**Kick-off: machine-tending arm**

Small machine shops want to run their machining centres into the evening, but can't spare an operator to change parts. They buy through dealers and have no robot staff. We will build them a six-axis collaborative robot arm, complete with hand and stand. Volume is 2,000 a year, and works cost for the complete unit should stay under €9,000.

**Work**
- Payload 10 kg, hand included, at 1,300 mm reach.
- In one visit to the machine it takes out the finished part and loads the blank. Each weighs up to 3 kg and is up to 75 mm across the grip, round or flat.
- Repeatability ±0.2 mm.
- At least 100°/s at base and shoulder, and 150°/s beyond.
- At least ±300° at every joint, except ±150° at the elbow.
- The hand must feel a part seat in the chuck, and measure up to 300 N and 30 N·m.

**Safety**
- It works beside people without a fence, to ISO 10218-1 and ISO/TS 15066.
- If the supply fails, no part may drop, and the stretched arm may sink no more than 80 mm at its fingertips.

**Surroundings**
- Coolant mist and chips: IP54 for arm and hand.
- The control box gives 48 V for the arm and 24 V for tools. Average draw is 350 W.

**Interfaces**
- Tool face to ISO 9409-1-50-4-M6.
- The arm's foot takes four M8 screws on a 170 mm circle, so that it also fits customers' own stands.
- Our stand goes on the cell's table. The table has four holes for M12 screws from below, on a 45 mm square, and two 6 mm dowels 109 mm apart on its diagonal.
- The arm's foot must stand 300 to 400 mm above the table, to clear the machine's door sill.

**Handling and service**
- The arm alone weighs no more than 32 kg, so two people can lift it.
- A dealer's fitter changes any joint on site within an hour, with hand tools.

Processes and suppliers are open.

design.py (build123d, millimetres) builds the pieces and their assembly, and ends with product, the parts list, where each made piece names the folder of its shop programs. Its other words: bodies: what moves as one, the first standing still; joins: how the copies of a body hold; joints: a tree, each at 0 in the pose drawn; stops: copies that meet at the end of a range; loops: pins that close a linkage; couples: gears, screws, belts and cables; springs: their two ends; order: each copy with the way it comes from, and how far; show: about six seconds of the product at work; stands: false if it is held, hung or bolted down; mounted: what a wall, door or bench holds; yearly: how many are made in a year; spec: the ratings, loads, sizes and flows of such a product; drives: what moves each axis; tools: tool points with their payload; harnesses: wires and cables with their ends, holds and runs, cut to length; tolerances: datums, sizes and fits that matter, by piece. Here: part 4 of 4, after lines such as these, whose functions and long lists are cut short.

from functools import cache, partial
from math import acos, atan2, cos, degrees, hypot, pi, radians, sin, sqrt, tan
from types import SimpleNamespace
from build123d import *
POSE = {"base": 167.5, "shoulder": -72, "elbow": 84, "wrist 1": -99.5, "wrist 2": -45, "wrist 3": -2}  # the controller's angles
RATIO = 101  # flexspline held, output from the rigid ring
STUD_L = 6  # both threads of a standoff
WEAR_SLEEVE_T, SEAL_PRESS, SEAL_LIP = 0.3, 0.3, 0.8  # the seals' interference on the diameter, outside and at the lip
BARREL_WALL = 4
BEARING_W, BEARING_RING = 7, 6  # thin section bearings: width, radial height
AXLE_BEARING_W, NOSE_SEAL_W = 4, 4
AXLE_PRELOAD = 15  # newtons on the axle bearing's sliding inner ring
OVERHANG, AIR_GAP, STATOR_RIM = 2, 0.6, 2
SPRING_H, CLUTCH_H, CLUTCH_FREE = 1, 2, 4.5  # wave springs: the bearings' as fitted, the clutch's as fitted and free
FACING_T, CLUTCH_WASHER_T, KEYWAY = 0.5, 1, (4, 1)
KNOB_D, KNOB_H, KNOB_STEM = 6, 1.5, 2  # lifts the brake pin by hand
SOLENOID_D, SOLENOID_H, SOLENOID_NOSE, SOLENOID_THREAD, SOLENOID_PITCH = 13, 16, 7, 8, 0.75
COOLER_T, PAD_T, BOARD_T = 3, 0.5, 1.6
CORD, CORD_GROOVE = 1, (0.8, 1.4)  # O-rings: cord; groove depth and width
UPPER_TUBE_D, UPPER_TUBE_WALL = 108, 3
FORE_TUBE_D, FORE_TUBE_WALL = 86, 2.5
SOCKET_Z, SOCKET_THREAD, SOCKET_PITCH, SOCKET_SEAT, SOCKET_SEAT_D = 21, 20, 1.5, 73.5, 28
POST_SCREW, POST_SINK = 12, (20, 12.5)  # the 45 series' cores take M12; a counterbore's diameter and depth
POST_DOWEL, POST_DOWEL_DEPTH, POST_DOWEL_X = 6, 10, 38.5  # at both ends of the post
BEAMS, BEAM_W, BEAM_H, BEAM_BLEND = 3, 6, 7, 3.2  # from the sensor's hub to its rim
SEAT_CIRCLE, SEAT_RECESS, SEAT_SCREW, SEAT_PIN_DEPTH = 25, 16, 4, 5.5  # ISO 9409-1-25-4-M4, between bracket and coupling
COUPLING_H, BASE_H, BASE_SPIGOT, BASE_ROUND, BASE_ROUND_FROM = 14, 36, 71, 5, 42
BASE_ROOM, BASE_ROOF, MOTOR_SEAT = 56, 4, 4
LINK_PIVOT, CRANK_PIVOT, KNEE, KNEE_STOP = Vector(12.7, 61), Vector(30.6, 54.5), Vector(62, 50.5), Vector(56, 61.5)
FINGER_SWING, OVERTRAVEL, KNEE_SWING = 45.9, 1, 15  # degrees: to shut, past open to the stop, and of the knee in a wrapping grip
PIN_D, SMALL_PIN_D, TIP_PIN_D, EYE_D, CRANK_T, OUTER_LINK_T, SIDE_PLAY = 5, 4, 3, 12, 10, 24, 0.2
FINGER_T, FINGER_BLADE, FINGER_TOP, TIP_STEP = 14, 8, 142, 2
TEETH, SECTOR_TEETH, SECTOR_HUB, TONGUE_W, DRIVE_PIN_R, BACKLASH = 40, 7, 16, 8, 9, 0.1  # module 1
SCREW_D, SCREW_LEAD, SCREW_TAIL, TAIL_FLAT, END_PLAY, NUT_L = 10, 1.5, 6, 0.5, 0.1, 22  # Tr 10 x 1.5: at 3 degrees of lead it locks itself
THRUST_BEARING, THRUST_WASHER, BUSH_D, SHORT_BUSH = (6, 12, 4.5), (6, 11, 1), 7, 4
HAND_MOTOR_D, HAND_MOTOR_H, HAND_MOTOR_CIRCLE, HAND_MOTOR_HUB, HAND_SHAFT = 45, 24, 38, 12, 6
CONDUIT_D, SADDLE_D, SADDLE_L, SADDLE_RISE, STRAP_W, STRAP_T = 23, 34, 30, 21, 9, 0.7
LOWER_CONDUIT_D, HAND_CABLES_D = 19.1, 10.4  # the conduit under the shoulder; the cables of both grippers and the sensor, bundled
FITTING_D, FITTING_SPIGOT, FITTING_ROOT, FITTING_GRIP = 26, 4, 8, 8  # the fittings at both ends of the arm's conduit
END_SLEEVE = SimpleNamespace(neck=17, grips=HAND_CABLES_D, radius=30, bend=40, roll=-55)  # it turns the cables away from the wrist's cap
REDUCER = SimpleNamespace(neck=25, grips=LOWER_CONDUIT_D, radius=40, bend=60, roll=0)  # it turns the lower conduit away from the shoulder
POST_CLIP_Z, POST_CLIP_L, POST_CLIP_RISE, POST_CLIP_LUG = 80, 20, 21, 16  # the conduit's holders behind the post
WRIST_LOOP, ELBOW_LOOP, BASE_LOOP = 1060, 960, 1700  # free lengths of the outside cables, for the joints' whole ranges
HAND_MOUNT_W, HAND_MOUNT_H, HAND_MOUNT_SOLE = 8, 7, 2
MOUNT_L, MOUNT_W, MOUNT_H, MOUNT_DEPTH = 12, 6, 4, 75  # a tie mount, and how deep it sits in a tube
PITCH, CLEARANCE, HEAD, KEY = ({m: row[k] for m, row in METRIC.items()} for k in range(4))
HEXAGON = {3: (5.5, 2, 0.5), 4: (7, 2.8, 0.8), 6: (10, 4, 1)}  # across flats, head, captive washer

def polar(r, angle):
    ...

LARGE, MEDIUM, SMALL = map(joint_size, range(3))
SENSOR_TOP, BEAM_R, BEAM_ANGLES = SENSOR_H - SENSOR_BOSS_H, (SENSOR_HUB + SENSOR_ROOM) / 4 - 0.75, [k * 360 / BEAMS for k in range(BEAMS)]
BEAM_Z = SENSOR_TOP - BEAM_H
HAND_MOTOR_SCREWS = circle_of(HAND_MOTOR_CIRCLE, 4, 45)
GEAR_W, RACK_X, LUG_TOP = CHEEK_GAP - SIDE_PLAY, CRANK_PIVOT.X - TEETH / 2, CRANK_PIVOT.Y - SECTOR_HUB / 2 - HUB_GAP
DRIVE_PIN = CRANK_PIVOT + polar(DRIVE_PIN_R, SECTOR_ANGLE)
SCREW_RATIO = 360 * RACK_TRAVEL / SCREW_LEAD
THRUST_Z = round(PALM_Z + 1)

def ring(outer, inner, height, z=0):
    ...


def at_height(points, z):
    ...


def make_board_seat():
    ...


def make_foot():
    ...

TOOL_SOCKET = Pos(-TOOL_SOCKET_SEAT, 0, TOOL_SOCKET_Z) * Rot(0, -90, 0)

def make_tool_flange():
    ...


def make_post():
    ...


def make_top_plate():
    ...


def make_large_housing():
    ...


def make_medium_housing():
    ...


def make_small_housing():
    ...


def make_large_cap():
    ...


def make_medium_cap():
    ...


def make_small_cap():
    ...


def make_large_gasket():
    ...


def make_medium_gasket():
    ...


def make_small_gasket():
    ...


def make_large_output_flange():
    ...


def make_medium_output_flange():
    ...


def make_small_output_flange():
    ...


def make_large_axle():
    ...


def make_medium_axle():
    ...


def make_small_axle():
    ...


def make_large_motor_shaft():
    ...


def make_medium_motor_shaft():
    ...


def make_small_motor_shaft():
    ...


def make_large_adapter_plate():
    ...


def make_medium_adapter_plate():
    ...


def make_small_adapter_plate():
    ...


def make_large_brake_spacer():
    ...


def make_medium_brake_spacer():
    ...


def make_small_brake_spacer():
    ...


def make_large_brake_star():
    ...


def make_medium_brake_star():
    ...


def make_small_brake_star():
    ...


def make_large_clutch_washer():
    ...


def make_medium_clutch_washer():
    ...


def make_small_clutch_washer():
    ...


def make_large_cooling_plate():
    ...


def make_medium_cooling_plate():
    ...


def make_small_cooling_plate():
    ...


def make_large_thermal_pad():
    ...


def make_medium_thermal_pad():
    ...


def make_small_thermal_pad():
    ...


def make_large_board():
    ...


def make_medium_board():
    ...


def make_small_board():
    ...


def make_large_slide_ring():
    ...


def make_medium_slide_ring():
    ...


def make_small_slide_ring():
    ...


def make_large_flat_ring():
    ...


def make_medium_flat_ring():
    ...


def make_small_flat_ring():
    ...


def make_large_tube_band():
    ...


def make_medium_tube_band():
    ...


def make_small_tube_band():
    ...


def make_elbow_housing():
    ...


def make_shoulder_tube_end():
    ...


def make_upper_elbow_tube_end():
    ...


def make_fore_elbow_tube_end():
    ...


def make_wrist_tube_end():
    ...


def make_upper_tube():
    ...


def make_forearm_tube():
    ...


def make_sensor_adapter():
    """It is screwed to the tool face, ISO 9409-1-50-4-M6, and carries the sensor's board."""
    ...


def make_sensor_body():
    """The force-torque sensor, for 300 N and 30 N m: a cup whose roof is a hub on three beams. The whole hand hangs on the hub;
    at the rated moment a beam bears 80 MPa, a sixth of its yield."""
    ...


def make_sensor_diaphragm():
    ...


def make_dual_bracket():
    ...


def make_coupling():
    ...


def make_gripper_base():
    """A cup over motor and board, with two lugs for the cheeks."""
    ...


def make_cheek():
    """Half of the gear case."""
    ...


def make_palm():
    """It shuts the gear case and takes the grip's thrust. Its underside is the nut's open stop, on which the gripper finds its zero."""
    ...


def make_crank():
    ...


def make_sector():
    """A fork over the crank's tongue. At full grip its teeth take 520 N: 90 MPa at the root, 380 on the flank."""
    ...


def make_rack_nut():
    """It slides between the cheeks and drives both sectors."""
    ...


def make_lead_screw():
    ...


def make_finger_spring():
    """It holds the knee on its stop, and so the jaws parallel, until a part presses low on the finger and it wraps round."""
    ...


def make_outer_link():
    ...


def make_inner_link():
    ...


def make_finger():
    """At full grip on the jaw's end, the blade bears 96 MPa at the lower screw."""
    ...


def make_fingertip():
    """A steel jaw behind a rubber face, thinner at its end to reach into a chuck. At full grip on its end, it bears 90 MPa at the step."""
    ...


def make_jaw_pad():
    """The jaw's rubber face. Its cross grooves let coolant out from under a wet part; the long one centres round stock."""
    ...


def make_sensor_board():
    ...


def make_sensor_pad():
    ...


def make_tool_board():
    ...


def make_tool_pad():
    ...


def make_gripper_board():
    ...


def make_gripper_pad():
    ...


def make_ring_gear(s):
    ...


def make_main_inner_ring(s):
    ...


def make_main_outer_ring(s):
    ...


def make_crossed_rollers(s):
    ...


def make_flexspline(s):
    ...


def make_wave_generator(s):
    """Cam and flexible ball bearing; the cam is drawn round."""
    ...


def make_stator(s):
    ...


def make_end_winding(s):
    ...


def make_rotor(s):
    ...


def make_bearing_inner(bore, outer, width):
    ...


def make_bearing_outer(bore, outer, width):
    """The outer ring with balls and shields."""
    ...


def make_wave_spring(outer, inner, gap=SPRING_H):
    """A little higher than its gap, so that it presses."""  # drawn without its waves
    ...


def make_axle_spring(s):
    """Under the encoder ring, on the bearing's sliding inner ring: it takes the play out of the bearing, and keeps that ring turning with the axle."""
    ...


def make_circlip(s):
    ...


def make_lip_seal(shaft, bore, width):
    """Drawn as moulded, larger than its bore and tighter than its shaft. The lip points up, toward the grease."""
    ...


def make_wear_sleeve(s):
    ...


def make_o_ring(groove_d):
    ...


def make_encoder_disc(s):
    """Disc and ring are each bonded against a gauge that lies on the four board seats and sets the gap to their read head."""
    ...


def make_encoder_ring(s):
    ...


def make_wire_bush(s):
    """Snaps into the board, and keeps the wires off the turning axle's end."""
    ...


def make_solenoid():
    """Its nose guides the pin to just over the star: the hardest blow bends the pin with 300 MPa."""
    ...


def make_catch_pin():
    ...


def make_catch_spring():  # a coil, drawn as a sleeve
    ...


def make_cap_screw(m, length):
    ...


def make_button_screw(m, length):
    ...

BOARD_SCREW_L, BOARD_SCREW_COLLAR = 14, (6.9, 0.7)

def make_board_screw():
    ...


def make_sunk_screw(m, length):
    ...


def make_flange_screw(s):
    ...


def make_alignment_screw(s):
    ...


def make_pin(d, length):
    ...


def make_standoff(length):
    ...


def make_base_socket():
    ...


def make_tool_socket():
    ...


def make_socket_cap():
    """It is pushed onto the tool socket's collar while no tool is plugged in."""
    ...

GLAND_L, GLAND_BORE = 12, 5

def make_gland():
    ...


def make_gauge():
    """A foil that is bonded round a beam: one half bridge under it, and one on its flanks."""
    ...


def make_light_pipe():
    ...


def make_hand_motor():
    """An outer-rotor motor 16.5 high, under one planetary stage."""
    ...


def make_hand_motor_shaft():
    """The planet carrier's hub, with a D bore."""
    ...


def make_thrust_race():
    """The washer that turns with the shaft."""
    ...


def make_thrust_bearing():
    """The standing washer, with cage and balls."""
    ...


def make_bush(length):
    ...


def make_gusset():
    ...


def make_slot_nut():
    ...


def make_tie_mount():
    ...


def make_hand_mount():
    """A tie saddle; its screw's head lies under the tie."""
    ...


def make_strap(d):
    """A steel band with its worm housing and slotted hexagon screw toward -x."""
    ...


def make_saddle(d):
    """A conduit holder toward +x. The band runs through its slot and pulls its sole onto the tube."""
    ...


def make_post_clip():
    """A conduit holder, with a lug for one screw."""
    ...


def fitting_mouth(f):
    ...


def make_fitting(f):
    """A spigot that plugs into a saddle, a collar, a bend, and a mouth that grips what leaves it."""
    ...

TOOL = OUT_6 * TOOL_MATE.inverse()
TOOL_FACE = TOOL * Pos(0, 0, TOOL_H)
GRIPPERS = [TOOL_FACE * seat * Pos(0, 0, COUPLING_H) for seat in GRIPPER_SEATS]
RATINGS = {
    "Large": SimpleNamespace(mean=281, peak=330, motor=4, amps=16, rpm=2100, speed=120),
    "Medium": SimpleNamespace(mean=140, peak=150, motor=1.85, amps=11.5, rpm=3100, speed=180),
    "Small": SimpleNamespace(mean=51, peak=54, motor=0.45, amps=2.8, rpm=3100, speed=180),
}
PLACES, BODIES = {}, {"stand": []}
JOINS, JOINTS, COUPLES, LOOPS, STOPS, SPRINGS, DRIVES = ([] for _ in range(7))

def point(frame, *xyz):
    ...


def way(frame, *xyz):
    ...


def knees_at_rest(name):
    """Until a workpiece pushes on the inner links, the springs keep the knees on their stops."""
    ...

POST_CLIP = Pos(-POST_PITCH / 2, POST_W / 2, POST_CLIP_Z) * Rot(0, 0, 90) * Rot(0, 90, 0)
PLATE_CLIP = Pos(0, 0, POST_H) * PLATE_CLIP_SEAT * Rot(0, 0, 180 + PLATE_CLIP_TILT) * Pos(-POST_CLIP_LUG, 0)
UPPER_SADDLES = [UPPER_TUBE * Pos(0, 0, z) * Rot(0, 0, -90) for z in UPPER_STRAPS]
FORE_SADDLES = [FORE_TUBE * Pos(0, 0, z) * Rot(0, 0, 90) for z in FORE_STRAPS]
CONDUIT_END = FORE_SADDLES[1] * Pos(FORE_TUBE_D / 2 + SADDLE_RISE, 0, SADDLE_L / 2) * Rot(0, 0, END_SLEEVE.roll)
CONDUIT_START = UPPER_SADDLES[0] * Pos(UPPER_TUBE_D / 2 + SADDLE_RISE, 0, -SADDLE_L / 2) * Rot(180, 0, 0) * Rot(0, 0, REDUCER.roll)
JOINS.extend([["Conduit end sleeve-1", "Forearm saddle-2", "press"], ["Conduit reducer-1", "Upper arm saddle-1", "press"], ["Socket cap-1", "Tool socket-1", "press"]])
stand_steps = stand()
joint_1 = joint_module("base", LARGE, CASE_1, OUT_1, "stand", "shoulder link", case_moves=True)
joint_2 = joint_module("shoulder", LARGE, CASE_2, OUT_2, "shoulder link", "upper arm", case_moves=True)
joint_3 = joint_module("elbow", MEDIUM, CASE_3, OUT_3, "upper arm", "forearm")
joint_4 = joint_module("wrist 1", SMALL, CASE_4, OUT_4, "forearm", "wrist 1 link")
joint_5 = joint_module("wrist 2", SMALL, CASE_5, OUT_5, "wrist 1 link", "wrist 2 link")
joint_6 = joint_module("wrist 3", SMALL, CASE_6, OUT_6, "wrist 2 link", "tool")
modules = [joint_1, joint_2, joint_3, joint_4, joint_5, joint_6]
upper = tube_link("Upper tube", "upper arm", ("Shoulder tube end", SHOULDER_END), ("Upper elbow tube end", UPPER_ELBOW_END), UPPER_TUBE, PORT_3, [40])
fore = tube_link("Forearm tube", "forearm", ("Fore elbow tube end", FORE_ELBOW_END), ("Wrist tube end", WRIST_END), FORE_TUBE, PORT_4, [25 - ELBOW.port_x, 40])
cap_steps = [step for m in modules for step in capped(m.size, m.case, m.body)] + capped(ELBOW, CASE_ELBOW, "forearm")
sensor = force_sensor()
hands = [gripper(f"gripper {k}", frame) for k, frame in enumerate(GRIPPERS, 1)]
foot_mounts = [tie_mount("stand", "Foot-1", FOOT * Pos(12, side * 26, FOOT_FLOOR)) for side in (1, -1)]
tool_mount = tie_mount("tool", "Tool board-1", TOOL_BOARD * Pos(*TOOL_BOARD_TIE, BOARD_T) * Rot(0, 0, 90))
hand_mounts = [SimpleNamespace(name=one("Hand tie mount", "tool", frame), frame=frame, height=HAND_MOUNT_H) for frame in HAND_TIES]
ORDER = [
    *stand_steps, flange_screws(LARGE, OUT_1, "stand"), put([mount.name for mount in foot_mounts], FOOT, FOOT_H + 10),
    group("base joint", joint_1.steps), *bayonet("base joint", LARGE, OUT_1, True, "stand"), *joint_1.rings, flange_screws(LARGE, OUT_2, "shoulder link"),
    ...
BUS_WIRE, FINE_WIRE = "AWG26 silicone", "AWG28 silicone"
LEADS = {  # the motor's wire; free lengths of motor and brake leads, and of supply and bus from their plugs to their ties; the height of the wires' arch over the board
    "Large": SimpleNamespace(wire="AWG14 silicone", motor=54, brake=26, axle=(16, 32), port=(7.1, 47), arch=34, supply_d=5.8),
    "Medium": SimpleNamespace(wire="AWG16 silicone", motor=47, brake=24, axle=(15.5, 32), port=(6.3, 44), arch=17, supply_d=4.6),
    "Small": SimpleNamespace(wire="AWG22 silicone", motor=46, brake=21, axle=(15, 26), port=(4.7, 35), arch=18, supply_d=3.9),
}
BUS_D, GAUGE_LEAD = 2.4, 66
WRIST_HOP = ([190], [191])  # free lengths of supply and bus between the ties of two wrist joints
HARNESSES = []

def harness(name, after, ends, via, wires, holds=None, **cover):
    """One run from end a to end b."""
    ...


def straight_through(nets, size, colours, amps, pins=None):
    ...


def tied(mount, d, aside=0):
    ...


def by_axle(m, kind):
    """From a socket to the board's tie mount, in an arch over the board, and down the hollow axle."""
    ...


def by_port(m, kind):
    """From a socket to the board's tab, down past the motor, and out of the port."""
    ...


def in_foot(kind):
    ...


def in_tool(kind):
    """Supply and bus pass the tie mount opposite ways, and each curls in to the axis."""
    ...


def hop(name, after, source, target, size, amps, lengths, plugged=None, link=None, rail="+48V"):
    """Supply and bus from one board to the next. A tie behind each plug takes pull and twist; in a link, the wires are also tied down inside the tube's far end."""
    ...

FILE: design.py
def joint_leads(m):
    s, title, leads = m.size, m.name.capitalize(), LEADS[m.size.name]
    coil_x = sqrt((s.motor_d / 2 - STATOR_RIM - 1) ** 2 - s.lead_y**2)
    wall_x, top = sqrt((s.motor_d / 2 + BARREL_WALL) ** 2 - s.lead_y**2), s.board_z + BOARD_T
    turn_x = min(wall_x + 9, sqrt((s.d / 2 - s.wall - 2.5) ** 2 - s.lead_y**2))
    harness(f"{title} motor", m.board,
            [{"on": m.coil, "by": "lead", "at": point(m.case, coil_x, s.lead_y, s.lead_z - 1), "out": way(m.case, 1, 0, 0), "row": way(m.case, 0, 1, 0)},
             {"board": m.board, "ref": "J3", "fitted_in_place": True}],
            [leads.motor, point(m.case, wall_x + 1, s.lead_y, s.lead_z + 1), point(m.case, turn_x, s.lead_y, (s.lead_z + top) / 2)],
            wires=straight_through("PHASE_U PHASE_V PHASE_W", leads.wire, "yellow red blue", RATINGS[s.name].amps))
    (x, y, _), high, outlet = s.sockets["brake"], s.catch_z + SOLENOID_H, -(KNOB_D + SOLENOID_D) / 4
    harness(f"{title} brake", m.board,
            [{"on": m.solenoid, "by": "lead", "at": point(m.case, outlet, s.catch_r, high), "out": way(m.case), "row": way(m.case, 0, 1, 0)},
             {"board": m.board, "ref": "J6"}],
            [leads.brake, point(m.case, (x + outlet) / 2, (y + s.catch_r) / 2, high + 6)], wires=straight_through("+48V BRAKE", FINE_WIRE, "red black", 0.17, (1, 3)))


def gripper_lead(hand):
    f, under = hand.frame, BASE_H - BASE_ROOF - HAND_MOTOR_H
    room = (HAND_MOTOR_D + BASE_ROOM) / 4
    harness(f"{hand.name.capitalize()} motor", hand.board,
            [{"on": hand.motor, "by": "lead", "at": point(f, -HAND_MOTOR_D / 2, 0, under + 6), "out": way(f, -0.6, 0.8, 0), "row": way(f)}, {"board": hand.board, "ref": "J2"}],
            [98, *[point(f, *polar(room, angle), under + rise) for angle, rise in ((135, 7), (90, 9), (45, 9), (10, 3))]],
            wires=straight_through("PHASE_U PHASE_U PHASE_V PHASE_V PHASE_W PHASE_W +3V3 GND HALL_1 HALL_2 HALL_3", "AWG28 PTFE",
                                   "yellow yellow red red blue blue orange black white grey green", 0.75))


def gauge_leads():
    """Each goes round the sensor's room to its socket, and is long enough to be plugged in before the body goes on."""
    for k, (gauge, angle) in enumerate(zip(sensor.gauges, BEAM_ANGLES), 1):
        f = TOOL_FACE * Rot(0, 0, angle)
        harness(f"Gauge {k}", sensor.board,
                [{"on": gauge, "by": "lead", "at": point(f, BEAM_R, BEAM_W / 2, BEAM_Z - 1), "out": way(f, -0.1, 1, -0.2), "row": way(f, 1, 0, 0)},
                 {"board": sensor.board, "ref": f"J{k + 1}", "keyed": "lead and socket bear the beam's number"}],
                [GAUGE_LEAD, *[point(f, *polar(r, turn), BEAM_Z - drop) for r, turn, drop in ((29, 35, 2), (29, 70, 1.5), (27, 100, 3))]],
                wires=straight_through(f"EXCITE AXIAL_{k} SIDE_{k} GND", "AWG30 PTFE", "red white green black", 0.01))


def dress_pack():
    """The cables of both grippers and the sensor: tied together on a coupling, in a loop before the wrist, and on in a conduit that is strapped to the tubes and clipped to the post.
    Each loop is cut for the whole range of the joints that it passes."""
    units, side = [*hands, sensor], GRIPPERS[1]
    saddles = [(f"{arm} saddle-{k + 1}", frames[k], d) for arm, frames, d in (("Forearm", FORE_SADDLES, FORE_TUBE_D), ("Upper arm", UPPER_SADDLES, UPPER_TUBE_D)) for k in (1, 0)]
    holds = {
        **{f"saddle {k}": {"by": name, "at": point(frame, d / 2 + SADDLE_RISE, 0, 0), "along": way(frame)} for k, (name, frame, d) in enumerate(saddles, 1)},
        **{f"gland {k}": {"by": unit.gland, "at": point(unit.outlet, 0, 0, GLAND_L / 2), "along": way(unit.outlet)} for k, unit in enumerate(units, 1)},
        **{name: tied(mount, HAND_CABLES_D + 0.6) for name, mount in zip(("front tie", "tie"), hand_mounts)},
        **{name: {"by": copy, "at": point(frame * fitting_mouth(f), 0, 0, FITTING_GRIP / 2), "along": way(frame * fitting_mouth(f))}
           for name, copy, frame, f in (("sleeve", "Conduit end sleeve-1", CONDUIT_END, END_SLEEVE), ("reducer", "Conduit reducer-1", CONDUIT_START, REDUCER))},
        **{f"clip {k}": {"by": f"Post clip-{k}", "at": point(clip, 0, 0, POST_CLIP_RISE), "along": way(clip, 1, 0, 0)} for k, clip in enumerate((PLATE_CLIP, POST_CLIP), 1)},
    }
    under = [point(side, *p) for p in ((70, 78, -50), (68, 72, -22), (58, 26, -14), (44, -28, -8), (22, -60, 0), (-8, -68, 14), (-30, -48, 12))]
    over = [point(side, *p) for p in ((10, 74, 8), (38, 66, 10), (60, 32, 12), (62, -10, 18), (48, -46, 28), (20, -60, 34), (-12, -56, 30), (-28, -44, 14))]
    arch = [point(side, *p) for p in ((-52, 36, -18), (-74, 28, 2), (-82, 4, 16), (-64, -22, 20), (-38, -38, 10))]
    turn = [point(side, *p) for p in ((6, -48, -24), (26, -24, -28), (28, 16, -26), (18, 50, -14), (-12, 60, 0))]  # through the bracket's crotch
    wrist = [[75, -955, 950], [45, -1050, 985], [0, -1135, 1030], [-70, -1160, 1100], [-135, -1100, 1155], [-145, -995, 1160], [-120, -900, 1130], [-90, -810, 1080]]
    elbow = [[-20, -265, 1135], [-35, -250, 1260], [-15, -170, 1375], [35, -55, 1320], [95, -90, 1180], [135, -128, 1080]]
    coil = [[235, 180, 585], [290, 350, 585], [295, 500, 665], [220, 555, 805], [115, 455, 890], [60, 300, 845], [60, 185, 715], [70, 120, 550], [50, 90, 380]]  # it rises again behind the post
    in_sleeve, in_reducer = (round(SADDLE_L / 2 + FITTING_ROOT + f.radius * radians(f.bend) + FITTING_GRIP / 2, 1) for f in (END_SLEEVE, REDUCER))
    nets = list(enumerate(zip("+24V GND BUS_A BUS_B".split(), "red black white green".split()), 1))
    cables = (("4x0.14 screened robot cable", 0.6), ("4x0.14 screened robot cable", 0.6), ("4x0.14 grey screened robot cable", 0.1))
    HARNESSES.append({
        "name": "Dress pack",
        "ends": {**{unit.name: {"board": unit.board, "ref": "J1", "fitted_in_place": True, "after": unit.board} for unit in units},
                 "control box": {"by": "open", "at": point(POST_CLIP, POST_CLIP_Z, 0, POST_CLIP_RISE), "out": [0, 0, 1]}},  # it goes on through the table
        "holds": holds,
        "runs": [["gripper 1", 47, "gland 1", 275, *under, "front tie"], ["gripper 2", 47, "gland 2", 280, *over, "front tie"], ["sensor", 44, "gland 3", 200, *arch, "front tie"],
                 {"via": ["front tie", 195, *turn, "tie", WRIST_LOOP, *wrist, "sleeve"], "cover": "ties"}, ["sleeve", in_sleeve, "saddle 1"],
                 {"via": ["saddle 1", 315.2, "saddle 2", ELBOW_LOOP, *elbow, "saddle 3", 260.2, "saddle 4"], "cover": "conduit 17"},
                 ["saddle 4", in_reducer, "reducer"], {"via": ["reducer", BASE_LOOP, *coil, "clip 1", 254, "clip 2", POST_CLIP_Z + 0.2, "control box"], "cover": "conduit 14"}],
        "cables": [{"kind": kind, "d": GLAND_BORE, "from": unit.name, "to": "control box", "cores": [[net, str(pin), str(4 * k + pin), colour, amps if pin < 3 else 0.05] for pin, (net, colour) in nets]}
                   for k, (unit, (kind, amps)) in enumerate(zip(units, cables))],
    })


for module in modules:
    joint_leads(module)
hop("Base", foot_mounts[0].name, in_foot, partial(by_axle, joint_1), "AWG16 silicone", 10, ([305], [280]), "@base joint")
hop("Shoulder", "@shoulder joint", partial(by_port, joint_1), partial(by_axle, joint_2), "AWG16 silicone", 9, ([305], [288]))
hop("Upper arm", "@upper tube", partial(by_port, joint_2), partial(by_port, joint_3), "AWG18 silicone", 6, ((465, 149), (465, 149)), "@elbow joint", upper)
hop("Forearm", "@forearm tube", partial(by_axle, joint_3), partial(by_port, joint_4), "AWG20 silicone", 4, ((660, 132), (668, 131)), "@wrist 1 joint", fore, "+48V_WRIST>+48V")
hop("Wrist 2", "@wrist 2 joint", partial(by_axle, joint_4), partial(by_port, joint_5), "AWG22 silicone", 3, WRIST_HOP)
hop("Wrist 3", "@wrist 3 joint", partial(by_axle, joint_5), partial(by_port, joint_6), "AWG22 silicone", 2, WRIST_HOP)
hop("Tool", tool_mount.name, in_tool, partial(by_axle, joint_6), "AWG22 silicone", 0.4, ([176], [169]), "@tool flange")
harness("Tool socket", "Tool socket-1",
        [{"on": "Tool socket-1", "by": "lead", "at": point(TOOL * TOOL_SOCKET, 0, 0, -7), "out": way(TOOL, 1, 0, 0), "row": way(TOOL, 0, 1, 0)},
         {"board": "Tool board-1", "ref": "J3", "fitted_in_place": True}], [16],
        wires=straight_through("AI_2 AI_3 DI_1 DI_0 +24V DO_1 DO_0 GND", FINE_WIRE, "white brown green yellow grey pink blue red", 0.6))
for hand in hands:
    gripper_lead(hand)
gauge_leads()
dress_pack()


def copies(name, piece):
    return [place * piece for place in PLACES[name]]


if __name__ == "__main__":
    assembly = Compound(children=[
        *copies("Post", make_post()),  # Post
        *copies("Top plate", make_top_plate()),  # Top plate
        *copies("Foot", make_foot()),  # Foot
        *copies("Large housing", make_large_housing()),  # Large housing
        *copies("Large cap", make_large_cap()),  # Large cap
        *copies("Large gasket", make_large_gasket()),  # Large gasket
        *copies("Large output flange", make_large_output_flange()),  # Large output flange
        *copies("Large axle", make_large_axle()),  # Large axle
        *copies("Large motor shaft", make_large_motor_shaft()),  # Large motor shaft
        *copies("Large adapter plate", make_large_adapter_plate()),  # Large adapter plate
        *copies("Large brake spacer", make_large_brake_spacer()),  # Large brake spacer
        *copies("Large brake star", make_large_brake_star()),  # Large brake star
        *copies("Large clutch washer", make_large_clutch_washer()),  # Large clutch washer
        *copies("Large cooling plate", make_large_cooling_plate()),  # Large cooling plate
        *copies("Large thermal pad", make_large_thermal_pad()),  # Large thermal pad
        *copies("Large board", make_large_board()),  # Large board
        *copies("Large slide ring", make_large_slide_ring()),  # Large slide ring
        *copies("Large flat ring", make_large_flat_ring()),  # Large flat ring
        *copies("Large tube band", make_large_tube_band()),  # Large tube band
        *copies("Large ring gear", make_ring_gear(LARGE)),  # Large ring gear
        *copies("Large main bearing inner ring", make_main_inner_ring(LARGE)),  # Large main bearing inner ring
        *copies("Large main bearing outer ring", make_main_outer_ring(LARGE)),  # Large main bearing outer ring
        *copies("Large crossed rollers", make_crossed_rollers(LARGE)),  # Large crossed rollers
        *copies("Large flexspline", make_flexspline(LARGE)),  # Large flexspline
        *copies("Large wave generator", make_wave_generator(LARGE)),  # Large wave generator
        *copies("Large stator", make_stator(LARGE)),  # Large stator
        *copies("Large end winding", make_end_winding(LARGE)),  # Large end winding
        *copies("Large rotor", make_rotor(LARGE)),  # Large rotor
        *copies("Large bearing inner ring", make_bearing_inner(LARGE.journal, LARGE.bearing_d, BEARING_W)),  # Large bearing inner ring
        *copies("Large bearing outer ring", make_bearing_outer(LARGE.journal, LARGE.bearing_d, BEARING_W)),  # Large bearing outer ring
        *copies("Large preload spring", make_wave_spring(LARGE.bearing_d - 0.4, LARGE.bearing_d - 3.6)),  # Large preload spring
        *copies("Large clutch spring", make_wave_spring(LARGE.journal + 6, LARGE.journal + 1, CLUTCH_H)),  # Large clutch spring
        *copies("Large clutch facing", ring(LARGE.clutch_d, LARGE.journal + 0.4, FACING_T)),  # Large clutch facing
        *copies("Large circlip", make_circlip(LARGE)),  # Large circlip
        *copies("Large output seal", make_lip_seal(LARGE.collar, LARGE.seal_d, LARGE.seal_w)),  # Large output seal
        *copies("Large wear sleeve", make_wear_sleeve(LARGE)),  # Large wear sleeve
        *copies("Large shaft seal", make_lip_seal(*LARGE.nose_seal, NOSE_SEAL_W)),  # Large shaft seal
        *copies("Large adapter O-ring", make_o_ring(LARGE.gear_d - 2 * CORD_GROOVE[0])),  # Large adapter O-ring
        *copies("Large gear O-ring", make_o_ring(LARGE.ring_d - 2 * CORD_GROOVE[0])),  # Large gear O-ring
        *copies("Large axle bearing inner ring", make_bearing_inner(*LARGE.axle_bearing, AXLE_BEARING_W)),  # Large axle bearing inner ring
        *copies("Large axle bearing outer ring", make_bearing_outer(*LARGE.axle_bearing, AXLE_BEARING_W)),  # Large axle bearing outer ring
        *copies("Large axle spring", make_axle_spring(LARGE)),  # Large axle spring
        *copies("Large wire bush", make_wire_bush(LARGE)),  # Large wire bush
        *copies("Large motor encoder disc", make_encoder_disc(LARGE)),  # Large motor encoder disc
        *copies("Large output encoder ring", make_encoder_ring(LARGE)),  # Large output encoder ring
        *copies("Large gear screw", make_cap_screw(LARGE.gear_screw, LARGE.gear_screw_length)),  # Large gear screw
        *copies("Large output screw", make_cap_screw(LARGE.gear_screw, LARGE.ring_screw_length)),  # Large output screw
        *copies("Large flange screw", make_flange_screw(LARGE)),  # Large flange screw
        *copies("Large alignment screw", make_alignment_screw(LARGE)),  # Large alignment screw
        *copies("Medium housing", make_medium_housing()),  # Medium housing
        *copies("Medium cap", make_medium_cap()),  # Medium cap
        *copies("Medium gasket", make_medium_gasket()),  # Medium gasket
        *copies("Medium output flange", make_medium_output_flange()),  # Medium output flange
        *copies("Medium axle", make_medium_axle()),  # Medium axle
        *copies("Medium motor shaft", make_medium_motor_shaft()),  # Medium motor shaft
        *copies("Medium adapter plate", make_medium_adapter_plate()),  # Medium adapter plate
        *copies("Medium brake spacer", make_medium_brake_spacer()),  # Medium brake spacer
        *copies("Medium brake star", make_medium_brake_star()),  # Medium brake star
        *copies("Medium clutch washer", make_medium_clutch_washer()),  # Medium clutch washer
        *copies("Medium cooling plate", make_medium_cooling_plate()),  # Medium cooling plate
        *copies("Medium thermal pad", make_medium_thermal_pad()),  # Medium thermal pad
        *copies("Medium board", make_medium_board()),  # Medium board
        *copies("Medium slide ring", make_medium_slide_ring()),  # Medium slide ring
        *copies("Medium flat ring", make_medium_flat_ring()),  # Medium flat ring
        *copies("Medium tube band", make_medium_tube_band()),  # Medium tube band
        *copies("Medium ring gear", make_ring_gear(MEDIUM)),  # Medium ring gear
        *copies("Medium main bearing inner ring", make_main_inner_ring(MEDIUM)),  # Medium main bearing inner ring
        *copies("Medium main bearing outer ring", make_main_outer_ring(MEDIUM)),  # Medium main bearing outer ring
        *copies("Medium crossed rollers", make_crossed_rollers(MEDIUM)),  # Medium crossed rollers
        *copies("Medium flexspline", make_flexspline(MEDIUM)),  # Medium flexspline
        *copies("Medium wave generator", make_wave_generator(MEDIUM)),  # Medium wave generator
        *copies("Medium stator", make_stator(MEDIUM)),  # Medium stator
        *copies("Medium end winding", make_end_winding(MEDIUM)),  # Medium end winding
        *copies("Medium rotor", make_rotor(MEDIUM)),  # Medium rotor
        *copies("Medium bearing inner ring", make_bearing_inner(MEDIUM.journal, MEDIUM.bearing_d, BEARING_W)),  # Medium bearing inner ring
        *copies("Medium bearing outer ring", make_bearing_outer(MEDIUM.journal, MEDIUM.bearing_d, BEARING_W)),  # Medium bearing outer ring
        *copies("Medium preload spring", make_wave_spring(MEDIUM.bearing_d - 0.4, MEDIUM.bearing_d - 3.6)),  # Medium preload spring
        *copies("Medium clutch spring", make_wave_spring(MEDIUM.journal + 6, MEDIUM.journal + 1, CLUTCH_H)),  # Medium clutch spring
        *copies("Medium clutch facing", ring(MEDIUM.clutch_d, MEDIUM.journal + 0.4, FACING_T)),  # Medium clutch facing
        *copies("Medium circlip", make_circlip(MEDIUM)),  # Medium circlip
        *copies("Medium output seal", make_lip_seal(MEDIUM.collar, MEDIUM.seal_d, MEDIUM.seal_w)),  # Medium output seal
        *copies("Medium wear sleeve", make_wear_sleeve(MEDIUM)),  # Medium wear sleeve
        *copies("Medium shaft seal", make_lip_seal(*MEDIUM.nose_seal, NOSE_SEAL_W)),  # Medium shaft seal
        *copies("Medium adapter O-ring", make_o_ring(MEDIUM.gear_d - 2 * CORD_GROOVE[0])),  # Medium adapter O-ring
        *copies("Medium gear O-ring", make_o_ring(MEDIUM.ring_d - 2 * CORD_GROOVE[0])),  # Medium gear O-ring
        *copies("Medium axle bearing inner ring", make_bearing_inner(*MEDIUM.axle_bearing, AXLE_BEARING_W)),  # Medium axle bearing inner ring
        *copies("Medium axle bearing outer ring", make_bearing_outer(*MEDIUM.axle_bearing, AXLE_BEARING_W)),  # Medium axle bearing outer ring
        *copies("Medium axle spring", make_axle_spring(MEDIUM)),  # Medium axle spring
        *copies("Medium wire bush", make_wire_bush(MEDIUM)),  # Medium wire bush
        *copies("Medium motor encoder disc", make_encoder_disc(MEDIUM)),  # Medium motor encoder disc
        *copies("Medium output encoder ring", make_encoder_ring(MEDIUM)),  # Medium output encoder ring
        *copies("Medium gear screw", make_cap_screw(MEDIUM.gear_screw, MEDIUM.gear_screw_length)),  # Medium gear screw
        *copies("Medium output screw", make_cap_screw(MEDIUM.gear_screw, MEDIUM.ring_screw_length)),  # Medium output screw
        *copies("Medium flange screw", make_flange_screw(MEDIUM)),  # Medium flange screw
        *copies("Medium alignment screw", make_alignment_screw(MEDIUM)),  # Medium alignment screw
        *copies("Small housing", make_small_housing()),  # Small housing
        *copies("Small cap", make_small_cap()),  # Small cap
        *copies("Small gasket", make_small_gasket()),  # Small gasket
        *copies("Small output flange", make_small_output_flange()),  # Small output flange
        *copies("Small axle", make_small_axle()),  # Small axle
        *copies("Small motor shaft", make_small_motor_shaft()),  # Small motor shaft
        *copies("Small adapter plate", make_small_adapter_plate()),  # Small adapter plate
        *copies("Small brake spacer", make_small_brake_spacer()),  # Small brake spacer
        *copies("Small brake star", make_small_brake_star()),  # Small brake star
        *copies("Small clutch washer", make_small_clutch_washer()),  # Small clutch washer
        *copies("Small cooling plate", make_small_cooling_plate()),  # Small cooling plate
        *copies("Small thermal pad", make_small_thermal_pad()),  # Small thermal pad
        *copies("Small board", make_small_board()),  # Small board
        *copies("Small slide ring", make_small_slide_ring()),  # Small slide ring
        *copies("Small flat ring", make_small_flat_ring()),  # Small flat ring
        *copies("Small tube band", make_small_tube_band()),  # Small tube band
        *copies("Small ring gear", make_ring_gear(SMALL)),  # Small ring gear
        *copies("Small main bearing inner ring", make_main_inner_ring(SMALL)),  # Small main bearing inner ring
        *copies("Small main bearing outer ring", make_main_outer_ring(SMALL)),  # Small main bearing outer ring
        *copies("Small crossed rollers", make_crossed_rollers(SMALL)),  # Small crossed rollers
        *copies("Small flexspline", make_flexspline(SMALL)),  # Small flexspline
        *copies("Small wave generator", make_wave_generator(SMALL)),  # Small wave generator
        *copies("Small stator", make_stator(SMALL)),  # Small stator
        *copies("Small end winding", make_end_winding(SMALL)),  # Small end winding
        *copies("Small rotor", make_rotor(SMALL)),  # Small rotor
        *copies("Small bearing inner ring", make_bearing_inner(SMALL.journal, SMALL.bearing_d, BEARING_W)),  # Small bearing inner ring
        *copies("Small bearing outer ring", make_bearing_outer(SMALL.journal, SMALL.bearing_d, BEARING_W)),  # Small bearing outer ring
        *copies("Small preload spring", make_wave_spring(SMALL.bearing_d - 0.4, SMALL.bearing_d - 3.6)),  # Small preload spring
        *copies("Small clutch spring", make_wave_spring(SMALL.journal + 4, SMALL.journal + 1, CLUTCH_H)),  # Small clutch spring
        *copies("Small clutch facing", ring(SMALL.clutch_d, SMALL.journal + 0.4, FACING_T)),  # Small clutch facing
        *copies("Small circlip", make_circlip(SMALL)),  # Small circlip
        *copies("Small output seal", make_lip_seal(SMALL.collar, SMALL.seal_d, SMALL.seal_w)),  # Small output seal
        *copies("Small wear sleeve", make_wear_sleeve(SMALL)),  # Small wear sleeve
        *copies("Small shaft seal", make_lip_seal(*SMALL.nose_seal, NOSE_SEAL_W)),  # Small shaft seal
        *copies("Small adapter O-ring", make_o_ring(SMALL.gear_d - 2 * CORD_GROOVE[0])),  # Small adapter O-ring
        *copies("Small gear O-ring", make_o_ring(SMALL.ring_d - 2 * CORD_GROOVE[0])),  # Small gear O-ring
        *copies("Small axle bearing inner ring", make_bearing_inner(*SMALL.axle_bearing, AXLE_BEARING_W)),  # Small axle bearing inner ring
        *copies("Small axle bearing outer ring", make_bearing_outer(*SMALL.axle_bearing, AXLE_BEARING_W)),  # Small axle bearing outer ring
        *copies("Small axle spring", make_axle_spring(SMALL)),  # Small axle spring
        *copies("Small wire bush", make_wire_bush(SMALL)),  # Small wire bush
        *copies("Small motor encoder disc", make_encoder_disc(SMALL)),  # Small motor encoder disc
        *copies("Small output encoder ring", make_encoder_ring(SMALL)),  # Small output encoder ring
        *copies("Small gear screw", make_cap_screw(SMALL.gear_screw, SMALL.gear_screw_length)),  # Small gear screw
        *copies("Small output screw", make_cap_screw(SMALL.gear_screw, SMALL.ring_screw_length)),  # Small output screw
        *copies("Small flange screw", make_flange_screw(SMALL)),  # Small flange screw
        *copies("Small alignment screw", make_alignment_screw(SMALL)),  # Small alignment screw
        *copies("Elbow housing", make_elbow_housing()),  # Elbow housing
        *copies("Upper tube", make_upper_tube()),  # Upper tube
        *copies("Forearm tube", make_forearm_tube()),  # Forearm tube
        *copies("Shoulder tube end", make_shoulder_tube_end()),  # Shoulder tube end
        *copies("Upper elbow tube end", make_upper_elbow_tube_end()),  # Upper elbow tube end
        *copies("Fore elbow tube end", make_fore_elbow_tube_end()),  # Fore elbow tube end
        *copies("Wrist tube end", make_wrist_tube_end()),  # Wrist tube end
        *copies("Tool flange", make_tool_flange()),  # Tool flange
        *copies("Tool pad", make_tool_pad()),  # Tool pad
        *copies("Tool board", make_tool_board()),  # Tool board
        *copies("Sensor adapter", make_sensor_adapter()),  # Sensor adapter
        *copies("Sensor body", make_sensor_body()),  # Sensor body
        *copies("Sensor diaphragm", make_sensor_diaphragm()),  # Sensor diaphragm
        *copies("Sensor pad", make_sensor_pad()),  # Sensor pad
        *copies("Sensor board", make_sensor_board()),  # Sensor board
        *copies("Dual bracket", make_dual_bracket()),  # Dual bracket
        *copies("Coupling", make_coupling()),  # Coupling
        *copies("Gripper base", make_gripper_base()),  # Gripper base
        *copies("Gripper pad", make_gripper_pad()),  # Gripper pad
        *copies("Gripper board", make_gripper_board()),  # Gripper board
        *copies("Cheek", make_cheek()),  # Cheek
        *copies("Palm", make_palm()),  # Palm
        *copies("Lead screw", make_lead_screw()),  # Lead screw
        *copies("Rack nut", make_rack_nut()),  # Rack nut
        *copies("Sector", make_sector()),  # Sector
        *copies("Crank", make_crank()),  # Crank
        *copies("Outer link", make_outer_link()),  # Outer link
        *copies("Inner link", make_inner_link()),  # Inner link
        *copies("Finger", make_finger()),  # Finger
        *copies("Fingertip", make_fingertip()),  # Fingertip
        *copies("Jaw pad", make_jaw_pad()),  # Jaw pad
        *copies("Finger spring", make_finger_spring()),  # Finger spring
        *copies("Board seat", make_board_seat()),  # Board seat
        *copies("Brake solenoid", make_solenoid()),  # Brake solenoid
        *copies("Brake pin", make_catch_pin()),  # Brake pin
        *copies("Brake spring", make_catch_spring()),  # Brake spring
        *copies("Base socket", make_base_socket()),  # Base socket
        *copies("Tool socket", make_tool_socket()),  # Tool socket
        *copies("Gripper gland", make_gland()),  # Gripper gland
        *copies("Sensor gland", make_gland()),  # Sensor gland
        *copies("Strain gauge", make_gauge()),  # Strain gauge
        *copies("Light pipe", make_light_pipe()),  # Light pipe
        *copies("Gripper motor", make_hand_motor()),  # Gripper motor
        *copies("Gripper motor shaft", make_hand_motor_shaft()),  # Gripper motor shaft
        *copies("Thrust race", make_thrust_race()),  # Thrust race
        *copies("Thrust bearing", make_thrust_bearing()),  # Thrust bearing
        *copies("Thrust washer", ring(THRUST_WASHER[1], THRUST_WASHER[0], THRUST_WASHER[2])),  # Thrust washer
        *copies("Short bush", make_bush(SHORT_BUSH)),  # Short bush
        *copies("Long bush", make_bush(CRANK_T)),  # Long bush
        *copies("Pivot bush", make_bush(FINGER_T)),  # Pivot bush
        *copies("Hand tie mount", make_hand_mount()),  # Hand tie mount
        *copies("Gusset", make_gusset()),  # Gusset
        *copies("Slot nut", make_slot_nut()),  # Slot nut
        *copies("Tie mount", make_tie_mount()),  # Tie mount
        *copies("Socket cap", make_socket_cap()),  # Socket cap
        *copies("Conduit end sleeve", make_fitting(END_SLEEVE)),  # Conduit end sleeve
        *copies("Conduit reducer", make_fitting(REDUCER)),  # Conduit reducer
        *copies("Post clip", make_post_clip()),  # Post clip
        *copies("Upper arm saddle", make_saddle(UPPER_TUBE_D)),  # Upper arm saddle
        *copies("Upper arm band clamp", make_strap(UPPER_TUBE_D)),  # Upper arm band clamp
        *copies("Forearm saddle", make_saddle(FORE_TUBE_D)),  # Forearm saddle
        *copies("Forearm band clamp", make_strap(FORE_TUBE_D)),  # Forearm band clamp
        *copies("Standoff 10", make_standoff(10)),  # Standoff 10
        *copies("Standoff 12", make_standoff(12)),  # Standoff 12
        *copies("Standoff 30", make_standoff(30)),  # Standoff 30
        *copies("Standoff 50", make_standoff(50)),  # Standoff 50
        *copies("Pin 3x10", make_pin(3, 10)),  # Pin 3x10
        *copies("Pin 4x10", make_pin(4, 10)),  # Pin 4x10
        *copies("Pin 4x14", make_pin(4, 14)),  # Pin 4x14
        *copies("Pin 4x24", make_pin(4, 24)),  # Pin 4x24
        *copies("Pin 5x12", make_pin(5, 12)),  # Pin 5x12
        *copies("Pin 5x24", make_pin(5, 24)),  # Pin 5x24
        *copies("Foot dowel", make_pin(8, 16)),  # Foot dowel
        *copies("Post dowel", make_pin(POST_DOWEL, 20)),  # Post dowel
        *copies("Tool dowel", make_pin(6, 12)),  # Tool dowel
        *copies("Coupling dowel", make_pin(4, 10)),  # Coupling dowel
        *copies("Foot washer", ring(16, 8.4, 1.6)),  # Foot washer
        *copies("Cap screw", make_button_screw(3, 8)),  # Cap screw
        *copies("Board screw", make_board_screw()),  # Board screw
        *copies("Motor screw", make_button_screw(3, 6)),  # Motor screw
        *copies("Gusset screw", make_button_screw(6, 14)),  # Gusset screw
        *copies("Tip screw", make_cap_screw(3, 10)),  # Tip screw
        *copies("Rim screw", make_sunk_screw(3, 10)),  # Rim screw
        *copies("Cheek screw", make_cap_screw(4, 10)),  # Cheek screw
        *copies("Gripper screw", make_cap_screw(4, 40)),  # Gripper screw
        *copies("Coupling screw", make_cap_screw(SEAT_SCREW, 12)),  # Coupling screw
        *copies("Adapter screw", make_button_screw(6, 12)),  # Adapter screw
        *copies("Bracket screw", make_cap_screw(6, 16)),  # Bracket screw
        *copies("Post screw", make_cap_screw(POST_SCREW, 35)),  # Post screw
        *copies("Foot bolt", make_cap_screw(8, 35)),  # Foot bolt
    ])

# ---------------------------------------------------------------- the product

ALUMINIUM, CASTING = "aluminium 6061-T6", "aluminium A356"
GREY, BLUE, BLACK = "#77797c paint", "#8fd0e6 plastic", "black anodised"


def made(material, finish, *names, **more):
    return {name: {"folder": name.lower().replace(" ", "_"), "material": material, "finish": finish, **more} for name in names}


def unit(sold_as, material, finish, grams, **more):
    return {"bought": sold_as, "material": material, "finish": finish, "grams": grams, **more}


def thread(m, start, length, male=False, pitch=None):
    return {"male": male, "d": m, "pitch": pitch or PITCH[m], "from": list(start), "to": [*start[:2], start[2] + length]}


UNIT_GRAMS = {  # large, medium, small
    "ring gear": (440, 175, 62), "main bearing inner ring": (820, 390, 180), "main bearing outer ring": (860, 410, 190), "crossed rollers": (60, 27, 10),
    "flexspline": (210, 115, 60), "wave generator": (380, 170, 45), "stator": (595, 230, 70), "end winding": (125, 60, 25), "rotor": (610, 285, 70),
    "bearing inner ring": (13, 10, 9), "bearing outer ring": (20, 16, 13), "output seal": (25, 13, 6), "motor encoder disc": (11, 6, 5), "output encoder ring": (24, 8, 6),
    "preload spring": (1.5, 1.2, 1), "clutch spring": (3.5, 2.2, 1.2), "circlip": (6, 3.3, 1.9), "flange screw": (6.5, 2.4, 1), "alignment screw": (2.4, 0.8, 0.4),
    "axle bearing inner ring": (3, 1.6, 1.4), "axle bearing outer ring": (4, 2.4, 2), "shaft seal": (2.6, 1.9, 1.3), "wear sleeve": (5, 3.2, 1.8),
    "clutch facing": (0.4, 0.3, 0.3), "wire bush": (0.4, 0.3, 0.2), "axle spring": (0.2, 0.1, 0.1),
}


def joint_pieces(column, s):
    rating, n = RATINGS[s.name], s.name
    gear = f"strain wave reducer, high-torque hat type unit {s.gear} with crossed roller bearing, 100 to 1 ({RATIO} at the rigid ring), {rating.mean} N m mean"
    motor = f"frameless torque motor {s.motor_d} x {s.stack}, bore {s.rotor_bore}, {rating.motor} N m, 48 V, {rating.amps} A, {rating.rpm} rpm"
    bearing = f"thin section bearing {s.journal} x {s.bearing_d} x {BEARING_W}, radial, sealed, clearance C3"
    steady = f"thin section ball bearing {s.axle_bearing[0]} x {s.axle_bearing[1]} x {AXLE_BEARING_W}, C3, sealed"
    ring_threads = [thread(s.gear_screw, p, s.ring_screw_length + 3 - s.race_z) for p in at_height(s.ring_bolts, s.race_z - 1)]
    bolt_thread = [thread(s.bolt, (0, 0, 0), HEXAGON[s.bolt][2] - s.bolt_length, male=True)]
    springy = {"flexible": True}
    units = {
        "ring gear": (gear, "ductile iron", "grey steel", {}),
        "main bearing inner ring": (gear, "bearing steel", "ground steel", {"threads": ring_threads}),
        "main bearing outer ring": (gear, "bearing steel", "ground steel", {}),
        "crossed rollers": (gear, "bearing steel", "chrome", {}),
        "flexspline": (gear, "alloy steel", "blackened steel", {}),
        "wave generator": (gear, "bearing steel", "bright steel", {}),
        "stator": (motor, "laminated silicon steel", "grey steel", {}),
        "end winding": (motor, "copper, potted", "copper", {}),
        "rotor": (motor, "steel ring with neodymium magnets", "nickel", {}),
        "bearing inner ring": (bearing, "bearing steel", "ground steel", {}),
        "bearing outer ring": (bearing, "bearing steel", "ground steel", {}),
        "output seal": (f"rotary shaft seal {s.collar} x {s.seal_d} x {s.seal_w}, NBR on a steel case, made to order", "rubber NBR", "black rubber", {}),
        "wear sleeve": (f"seal wear sleeve {s.collar} x {WEAR_SLEEVE_T}, hard and plunge ground", "stainless steel", "ground steel", {}),
        "shaft seal": (f"rotary shaft seal G {s.nose_seal[0]} x {s.nose_seal[1]} x {NOSE_SEAL_W}, NBR", "rubber NBR", "black rubber", {}),
        "motor encoder disc": (f"reflective optical encoder disc {s.disc_d} on its hub, absolute and incremental tracks, 0.2 mm lines", "aluminium", "chrome", {}),
        "output encoder ring": (f"magnetic encoder ring {s.magnet_d}, two-track nonius, absolute", "steel and bonded ferrite", "blackened steel", {}),
        "preload spring": (f"nested wave spring for a {s.bearing_d} bearing bore, {s.preload} N, made to order", "spring steel", "blackened steel", springy),
        "clutch spring": (f"nested wave spring for a {s.journal} shaft, free height {CLUTCH_FREE}, {s.clutch} N at {CLUTCH_H}, made to order", "spring steel", "blackened steel", springy),
        "axle spring": (f"wave spring washer for a {s.axle_bearing[0]} shaft, {AXLE_PRELOAD} N at 0.5 of travel, made to order", "stainless spring steel 301", "stainless steel", springy),
        "clutch facing": (f"friction facing {s.clutch_d} x {s.journal + 0.4} x {FACING_T}, resin bonded, runs dry at 0.3", "bakelite", "brown plastic", {}),
        "circlip": (f"shaft circlip DIN 471 {s.journal} x {s.clip_t}", "spring steel", "blackened steel", springy),
        "axle bearing inner ring": (steady, "bearing steel", "ground steel", {}),
        "axle bearing outer ring": (steady, "bearing steel", "ground steel", {}),
        "wire bush": (f"snap-in cable grommet for a {s.wire_hole} hole, nylon", "PA6", "black plastic", {"flexible": True}),
        "alignment screw": (f"dog point set screw ISO 4028 M{s.bolt}x{s.bolt_length}, 45H", "steel", "zinc steel", {"threads": [thread(s.bolt, (0, 0, 0), s.bolt_length - s.dog[1], male=True)]}),
        "flange screw": (f"hexagon screw with captive washer M{s.bolt}x{s.bolt_length}, 10.9", "steel", "zinc steel", {"threads": bolt_thread}),
    }
    return {
        **made(CASTING, GREY, f"{n} housing"),
        **made("PC-ABS", BLUE, f"{n} cap"),
        **made("foam", "dark grey rubber", f"{n} gasket"),
        **made(ALUMINIUM, "aluminium", f"{n} output flange", f"{n} axle", f"{n} adapter plate"),
        **made("steel C45", "bright steel", f"{n} motor shaft"),
        **made("spring steel", "blackened steel", f"{n} brake star"),
        **made("stainless steel 304", "stainless steel", f"{n} clutch washer", f"{n} brake spacer"),
        **made("aluminium 5052-H32", "aluminium", f"{n} cooling plate"),
        **made("silicone", "grey rubber", f"{n} thermal pad"),
        **made("FR4", "green", f"{n} board"),
        **made("PTFE", "grey plastic", f"{n} slide ring", flexible=True),
        **made("rubber NBR", "black rubber", f"{n} flat ring", f"{n} tube band"),
        **{f"{n} {piece}": unit(*row[:3], UNIT_GRAMS[piece][column], **row[3]) for piece, row in units.items()},
        f"{n} adapter O-ring": {"bought": f"ORING {s.gear_d - 2 * CORD_GROOVE[0]:g}x{CORD}"},
        f"{n} gear O-ring": {"bought": f"ORING {s.ring_d - 2 * CORD_GROOVE[0]:g}x{CORD}"},
        f"{n} gear screw": {"bought": f"ISO4762 M{s.gear_screw}x{s.gear_screw_length}"},
        f"{n} output screw": {"bought": f"ISO4762 M{s.gear_screw}x{s.ring_screw_length}"},
    }


SOLENOID = "tubular pull solenoid 13 x 16, 72 ohm, 2 W held, 48 V for 100 ms to pull in, stroke 3, with hardened pin, knob and return spring"
HAND_MOTOR = "flat brushless gear motor 45 mm, 30 W, 24 V, planetary 8 to 1, 1090 rpm idle, 0.28 N m at 1.5 A, 0.75 N m at 4 A peak, with Hall sensors"
THRUST = "thrust ball bearing F6-12M, 6 x 12 x 4.5, static rating 1590 N"
STANDARD_PARTS = {
    **{f"Pin {size}": f"ISO2338 {size}" for size in ("3x10", "4x10", "4x14", "4x24", "5x12", "5x24")},
    "Foot dowel": "ISO2338 8x16", "Tool dowel": "ISO2338 6x12", "Coupling dowel": "ISO2338 4x10", "Foot washer": "ISO7089 M8", "Post dowel": "ISO2338 6x20",
    "Cap screw": "ISO7380 M3x8", "Motor screw": "ISO7380 M3x6", "Gusset screw": "ISO7380 M6x14", "Rim screw": "ISO10642 M3x10",
    "Tip screw": "ISO4762 M3x10", "Cheek screw": "ISO4762 M4x10", "Gripper screw": "ISO4762 M4x40", "Coupling screw": "ISO4762 M4x12",
    "Adapter screw": "ISO7380 M6x12", "Bracket screw": "ISO4762 M6x16", "Post screw": "ISO4762 M12x35", "Foot bolt": "ISO4762 M8x35",
}
PIECES = {
    **{name: entry for column, s in enumerate((LARGE, MEDIUM, SMALL)) for name, entry in joint_pieces(column, s).items()},
    **made(CASTING, GREY, "Elbow housing"),
    **made("aluminium 6063-T6", "aluminium", "Post", "Upper tube", "Forearm tube"),
    **made(ALUMINIUM, "aluminium", "Top plate", "Foot", "Tool flange", "Shoulder tube end", "Upper elbow tube end", "Fore elbow tube end", "Wrist tube end", "Palm"),
    **made(ALUMINIUM, BLACK, "Sensor adapter", "Coupling", "Gripper base", "Cheek", "Outer link", "Inner link"),
    **made("aluminium 7075-T6", "aluminium", "Crank"),
    **made("aluminium 7075-T6", BLACK, "Sensor body", "Finger"),
    **made(CASTING, "black paint", "Dual bracket"),
    **made("rubber NBR", "black rubber", "Sensor diaphragm", "Jaw pad"),
    **made("spring steel", "steel", "Finger spring", flexible=True),
    **made("stainless steel 303", "stainless steel", "Fingertip"),
    **made("steel C45", "bright steel", "Sector"),
    **made("steel C45", "bright steel", "Lead screw", threads=[thread(SCREW_D, (0, 0, THRUST_Z), BASE_H + END_PLAY - THRUST_Z, True, SCREW_LEAD)]),
    **made("phosphor bronze", "bronze", "Rack nut", threads=[thread(SCREW_D, (0, 0, -NUT_L / 2), NUT_L, pitch=SCREW_LEAD)]),
    **made("brass C360", "brass", "Board seat"),
    **made("silicone", "grey rubber", "Tool pad", "Gripper pad", "Sensor pad"),
    **made("FR4", "green", "Tool board", "Gripper board", "Sensor board"),
    "Brake solenoid": unit(SOLENOID, "steel and copper", "zinc steel", 12, threads=[thread(SOLENOID_THREAD, (0, 0, 0), -SOLENOID_NOSE, True, SOLENOID_PITCH)]),
    "Brake pin": unit(SOLENOID, "hardened steel", "bright steel", 4),
    "Brake spring": unit(SOLENOID, "spring steel", "steel", 0.1, flexible=True),
    "Base socket": unit("M23 panel socket, 6 pins, 28 A, M20 x 1.5 stub", "brass", "nickel", 90, threads=[thread(SOCKET_THREAD, (0, 0, 0), -12, True, 1.5)]),
    "Tool socket": unit("M8 panel connector, 8 pins, 30 V, 1.5 A, with leads", "brass", "nickel", 6, threads=[thread(8, (0, 0, 0), -7, True, 1)]),
    **{f"{owner} gland": unit("cable gland M8 x 1, cable 3.5 to 5 mm", "brass", "blackened steel", 5, threads=[thread(8, (0, 0, 0), -6, True, 1)]) for owner in ("Gripper", "Sensor")},
    "Strain gauge": unit("foil strain gauge, two half bridges of 1000 ohm on one carrier, with leads", "polyimide and constantan", "#c98a2b plastic", 0.05, flexible=True),
    "Light pipe": unit("press-in light pipe 5 x 10", "PC", "#2a6bff plastic", 0.3),
    "Gripper motor": unit(HAND_MOTOR, "steel", "zinc steel", 130, threads=[thread(3, p, -5) for p in at_height(HAND_MOTOR_SCREWS, 0)]),
    "Gripper motor shaft": unit(HAND_MOTOR, "hardened steel", "bright steel", 5),
    "Board screw": unit(f"button head screw with collar M3 x {BOARD_SCREW_L}, ISO 7380-2, A2", "stainless steel", "stainless steel", 0.9, threads=[thread(3, (0, 0, 0), -BOARD_SCREW_L, True)]),
    "Thrust race": unit(THRUST, "bearing steel", "ground steel", 0.8),
    "Thrust bearing": unit(THRUST, "bearing steel", "ground steel", 1.4),
    "Thrust washer": unit("polymer thrust washer 6 x 11 x 1", "PA6-GF30", "dark grey plastic", 0.1),
    **{f"{name} bush": unit(f"polymer plain bearing {PIN_D} x {BUSH_D} x {length}", "PA6-GF30", "dark grey plastic", round(0.027 * length, 1)) for name, length in (("Short", SHORT_BUSH), ("Long", CRANK_T))},
    "Pivot bush": unit(f"bronze plain bearing {PIN_D} x {BUSH_D} x {FINGER_T}", "phosphor bronze", "bronze", 2.3),
    "Hand tie mount": unit(f"screw-on cable tie mount {MOUNT_L} x {HAND_MOUNT_W}", "PA6", "black plastic", 0.5),
    "Tie mount": unit(f"self-adhesive cable tie mount {MOUNT_L} x {MOUNT_W}", "PA6", "black plastic", 0.3),
    "Gusset": unit("die-cast gusset 25 x 25 for slotted profile", "aluminium", "aluminium", 13),
    "Slot nut": unit("T-slot nut for profile, slot 10, M6, steel", "mild steel", "zinc steel", 19, threads=[thread(6, (0, 0, 1.8), -9.3)]),
    "Socket cap": unit("push-on dust cap, 9.5 inside", "PE", "light grey plastic", 0.3),
    "Post clip": unit("conduit holder NW14 with a lug for M6", "PA6", "black plastic", 16),
    "Conduit end sleeve": unit("angled end sleeve for conduit NW17", "rubber EPDM", "black rubber", 7),
    "Conduit reducer": unit("reducing elbow for conduit, NW17 to NW14", "PA6", "black plastic", 11),
    **{f"{arm} saddle": unit(f"conduit holder NW17 for a {d} tube", "PA6", "black plastic", 30) for arm, d in (("Upper arm", UPPER_TUBE_D), ("Forearm", FORE_TUBE_D))},
    **{f"{arm} band clamp": unit(f"worm drive hose clip {d} x {STRAP_W}", "stainless steel", "stainless steel", 28, flexible=True) for arm, d in (("Upper arm", UPPER_TUBE_D), ("Forearm", FORE_TUBE_D))},
    **{f"Standoff {n}": unit(f"male-female hexagon standoff M3 x {n} + 6, 5.5 across flats, brass", "brass", "nickel", round(0.22 * n, 1),
                             threads=[thread(3, (0, 0, -0.75), 0.75 - STUD_L, True), thread(3, (0, 0, n), -STUD_L)]) for n in (10, 12, 30, 50)},
    **{name: {"bought": standard, "finish": "stainless steel"} for name, standard in STANDARD_PARTS.items()},
}


def grip(name, share):
    return {name: share * FINGER_SWING * SCREW_RATIO, **knees_at_rest(name)}


def pinned(pivot, pin, t):
    """Crank and sector share a pressed bush and a close pin: the pin's hole is placed from the bush's."""
    face, in_bore = Vector(0, 0, t / 2), Vector(0, 0, t / 2 - 1)
    return {"general": "ISO 2768-mK", "datums": [list((pivot + pin) / 2 + face), list(pivot + in_bore)], "features": [{"at": list(pin + in_bore), "position": 0.015}]}


product = {
    "name": "Six-axis collaborative robot arm with two grippers",
    "yearly": 2000,
    "pieces": PIECES,
    "bodies": BODIES,
    "joins": JOINS,
    "joints": JOINTS,
    "couples": COUPLES,
    "loops": LOOPS,
    "stops": STOPS,
    "springs": SPRINGS,
    "drives": DRIVES,
    "tools": [{"on": "Tool flange-1", "at": point(TOOL_FACE), "payload_kg": 10}],
    "harnesses": HARNESSES,
    "order": ORDER,
    "tolerances": {"Crank": pinned(CRANK_PIVOT, DRIVE_PIN, CRANK_T), "Sector": pinned(Vector(), Vector(DRIVE_PIN_R, 0), GEAR_W)},
    "show": [
        {"move": {"base": -50, "shoulder": 18, "elbow": -8, "wrist 1": -10}, "seconds": 1.2},
        {"move": grip("gripper 1", 0.8), "seconds": 0.8},
        {"move": {"shoulder": -5, "elbow": -20, "wrist 1": 25, "wrist 3": 180}, "seconds": 1.4},
        {"move": {"base": 20, "shoulder": 15, "elbow": 10, "wrist 1": -25, "wrist 2": 25, **grip("gripper 2", 0.8)}, "seconds": 1.4},
        {"move": {**dict.fromkeys(POSE, 0), **grip("gripper 1", 0), **grip("gripper 2", 0)}, "seconds": 1.6},
    ],
    "stands": False,
    "mounted": ["Post-1"],  # by four M12 screws from under the cell's table, and two dowels
    "spec": {
        "grams": 28900 + 2 * 900 + 6000,
        "volts": 48, "watts": 350, "ip": 54,  # the arm's; the grippers' gear cases, with gaps of 0.3 at most, are IP40
        "mates": [["Tool flange-1", "PCD 50"], ["Foot-1", "PCD 170"]],
    },
}
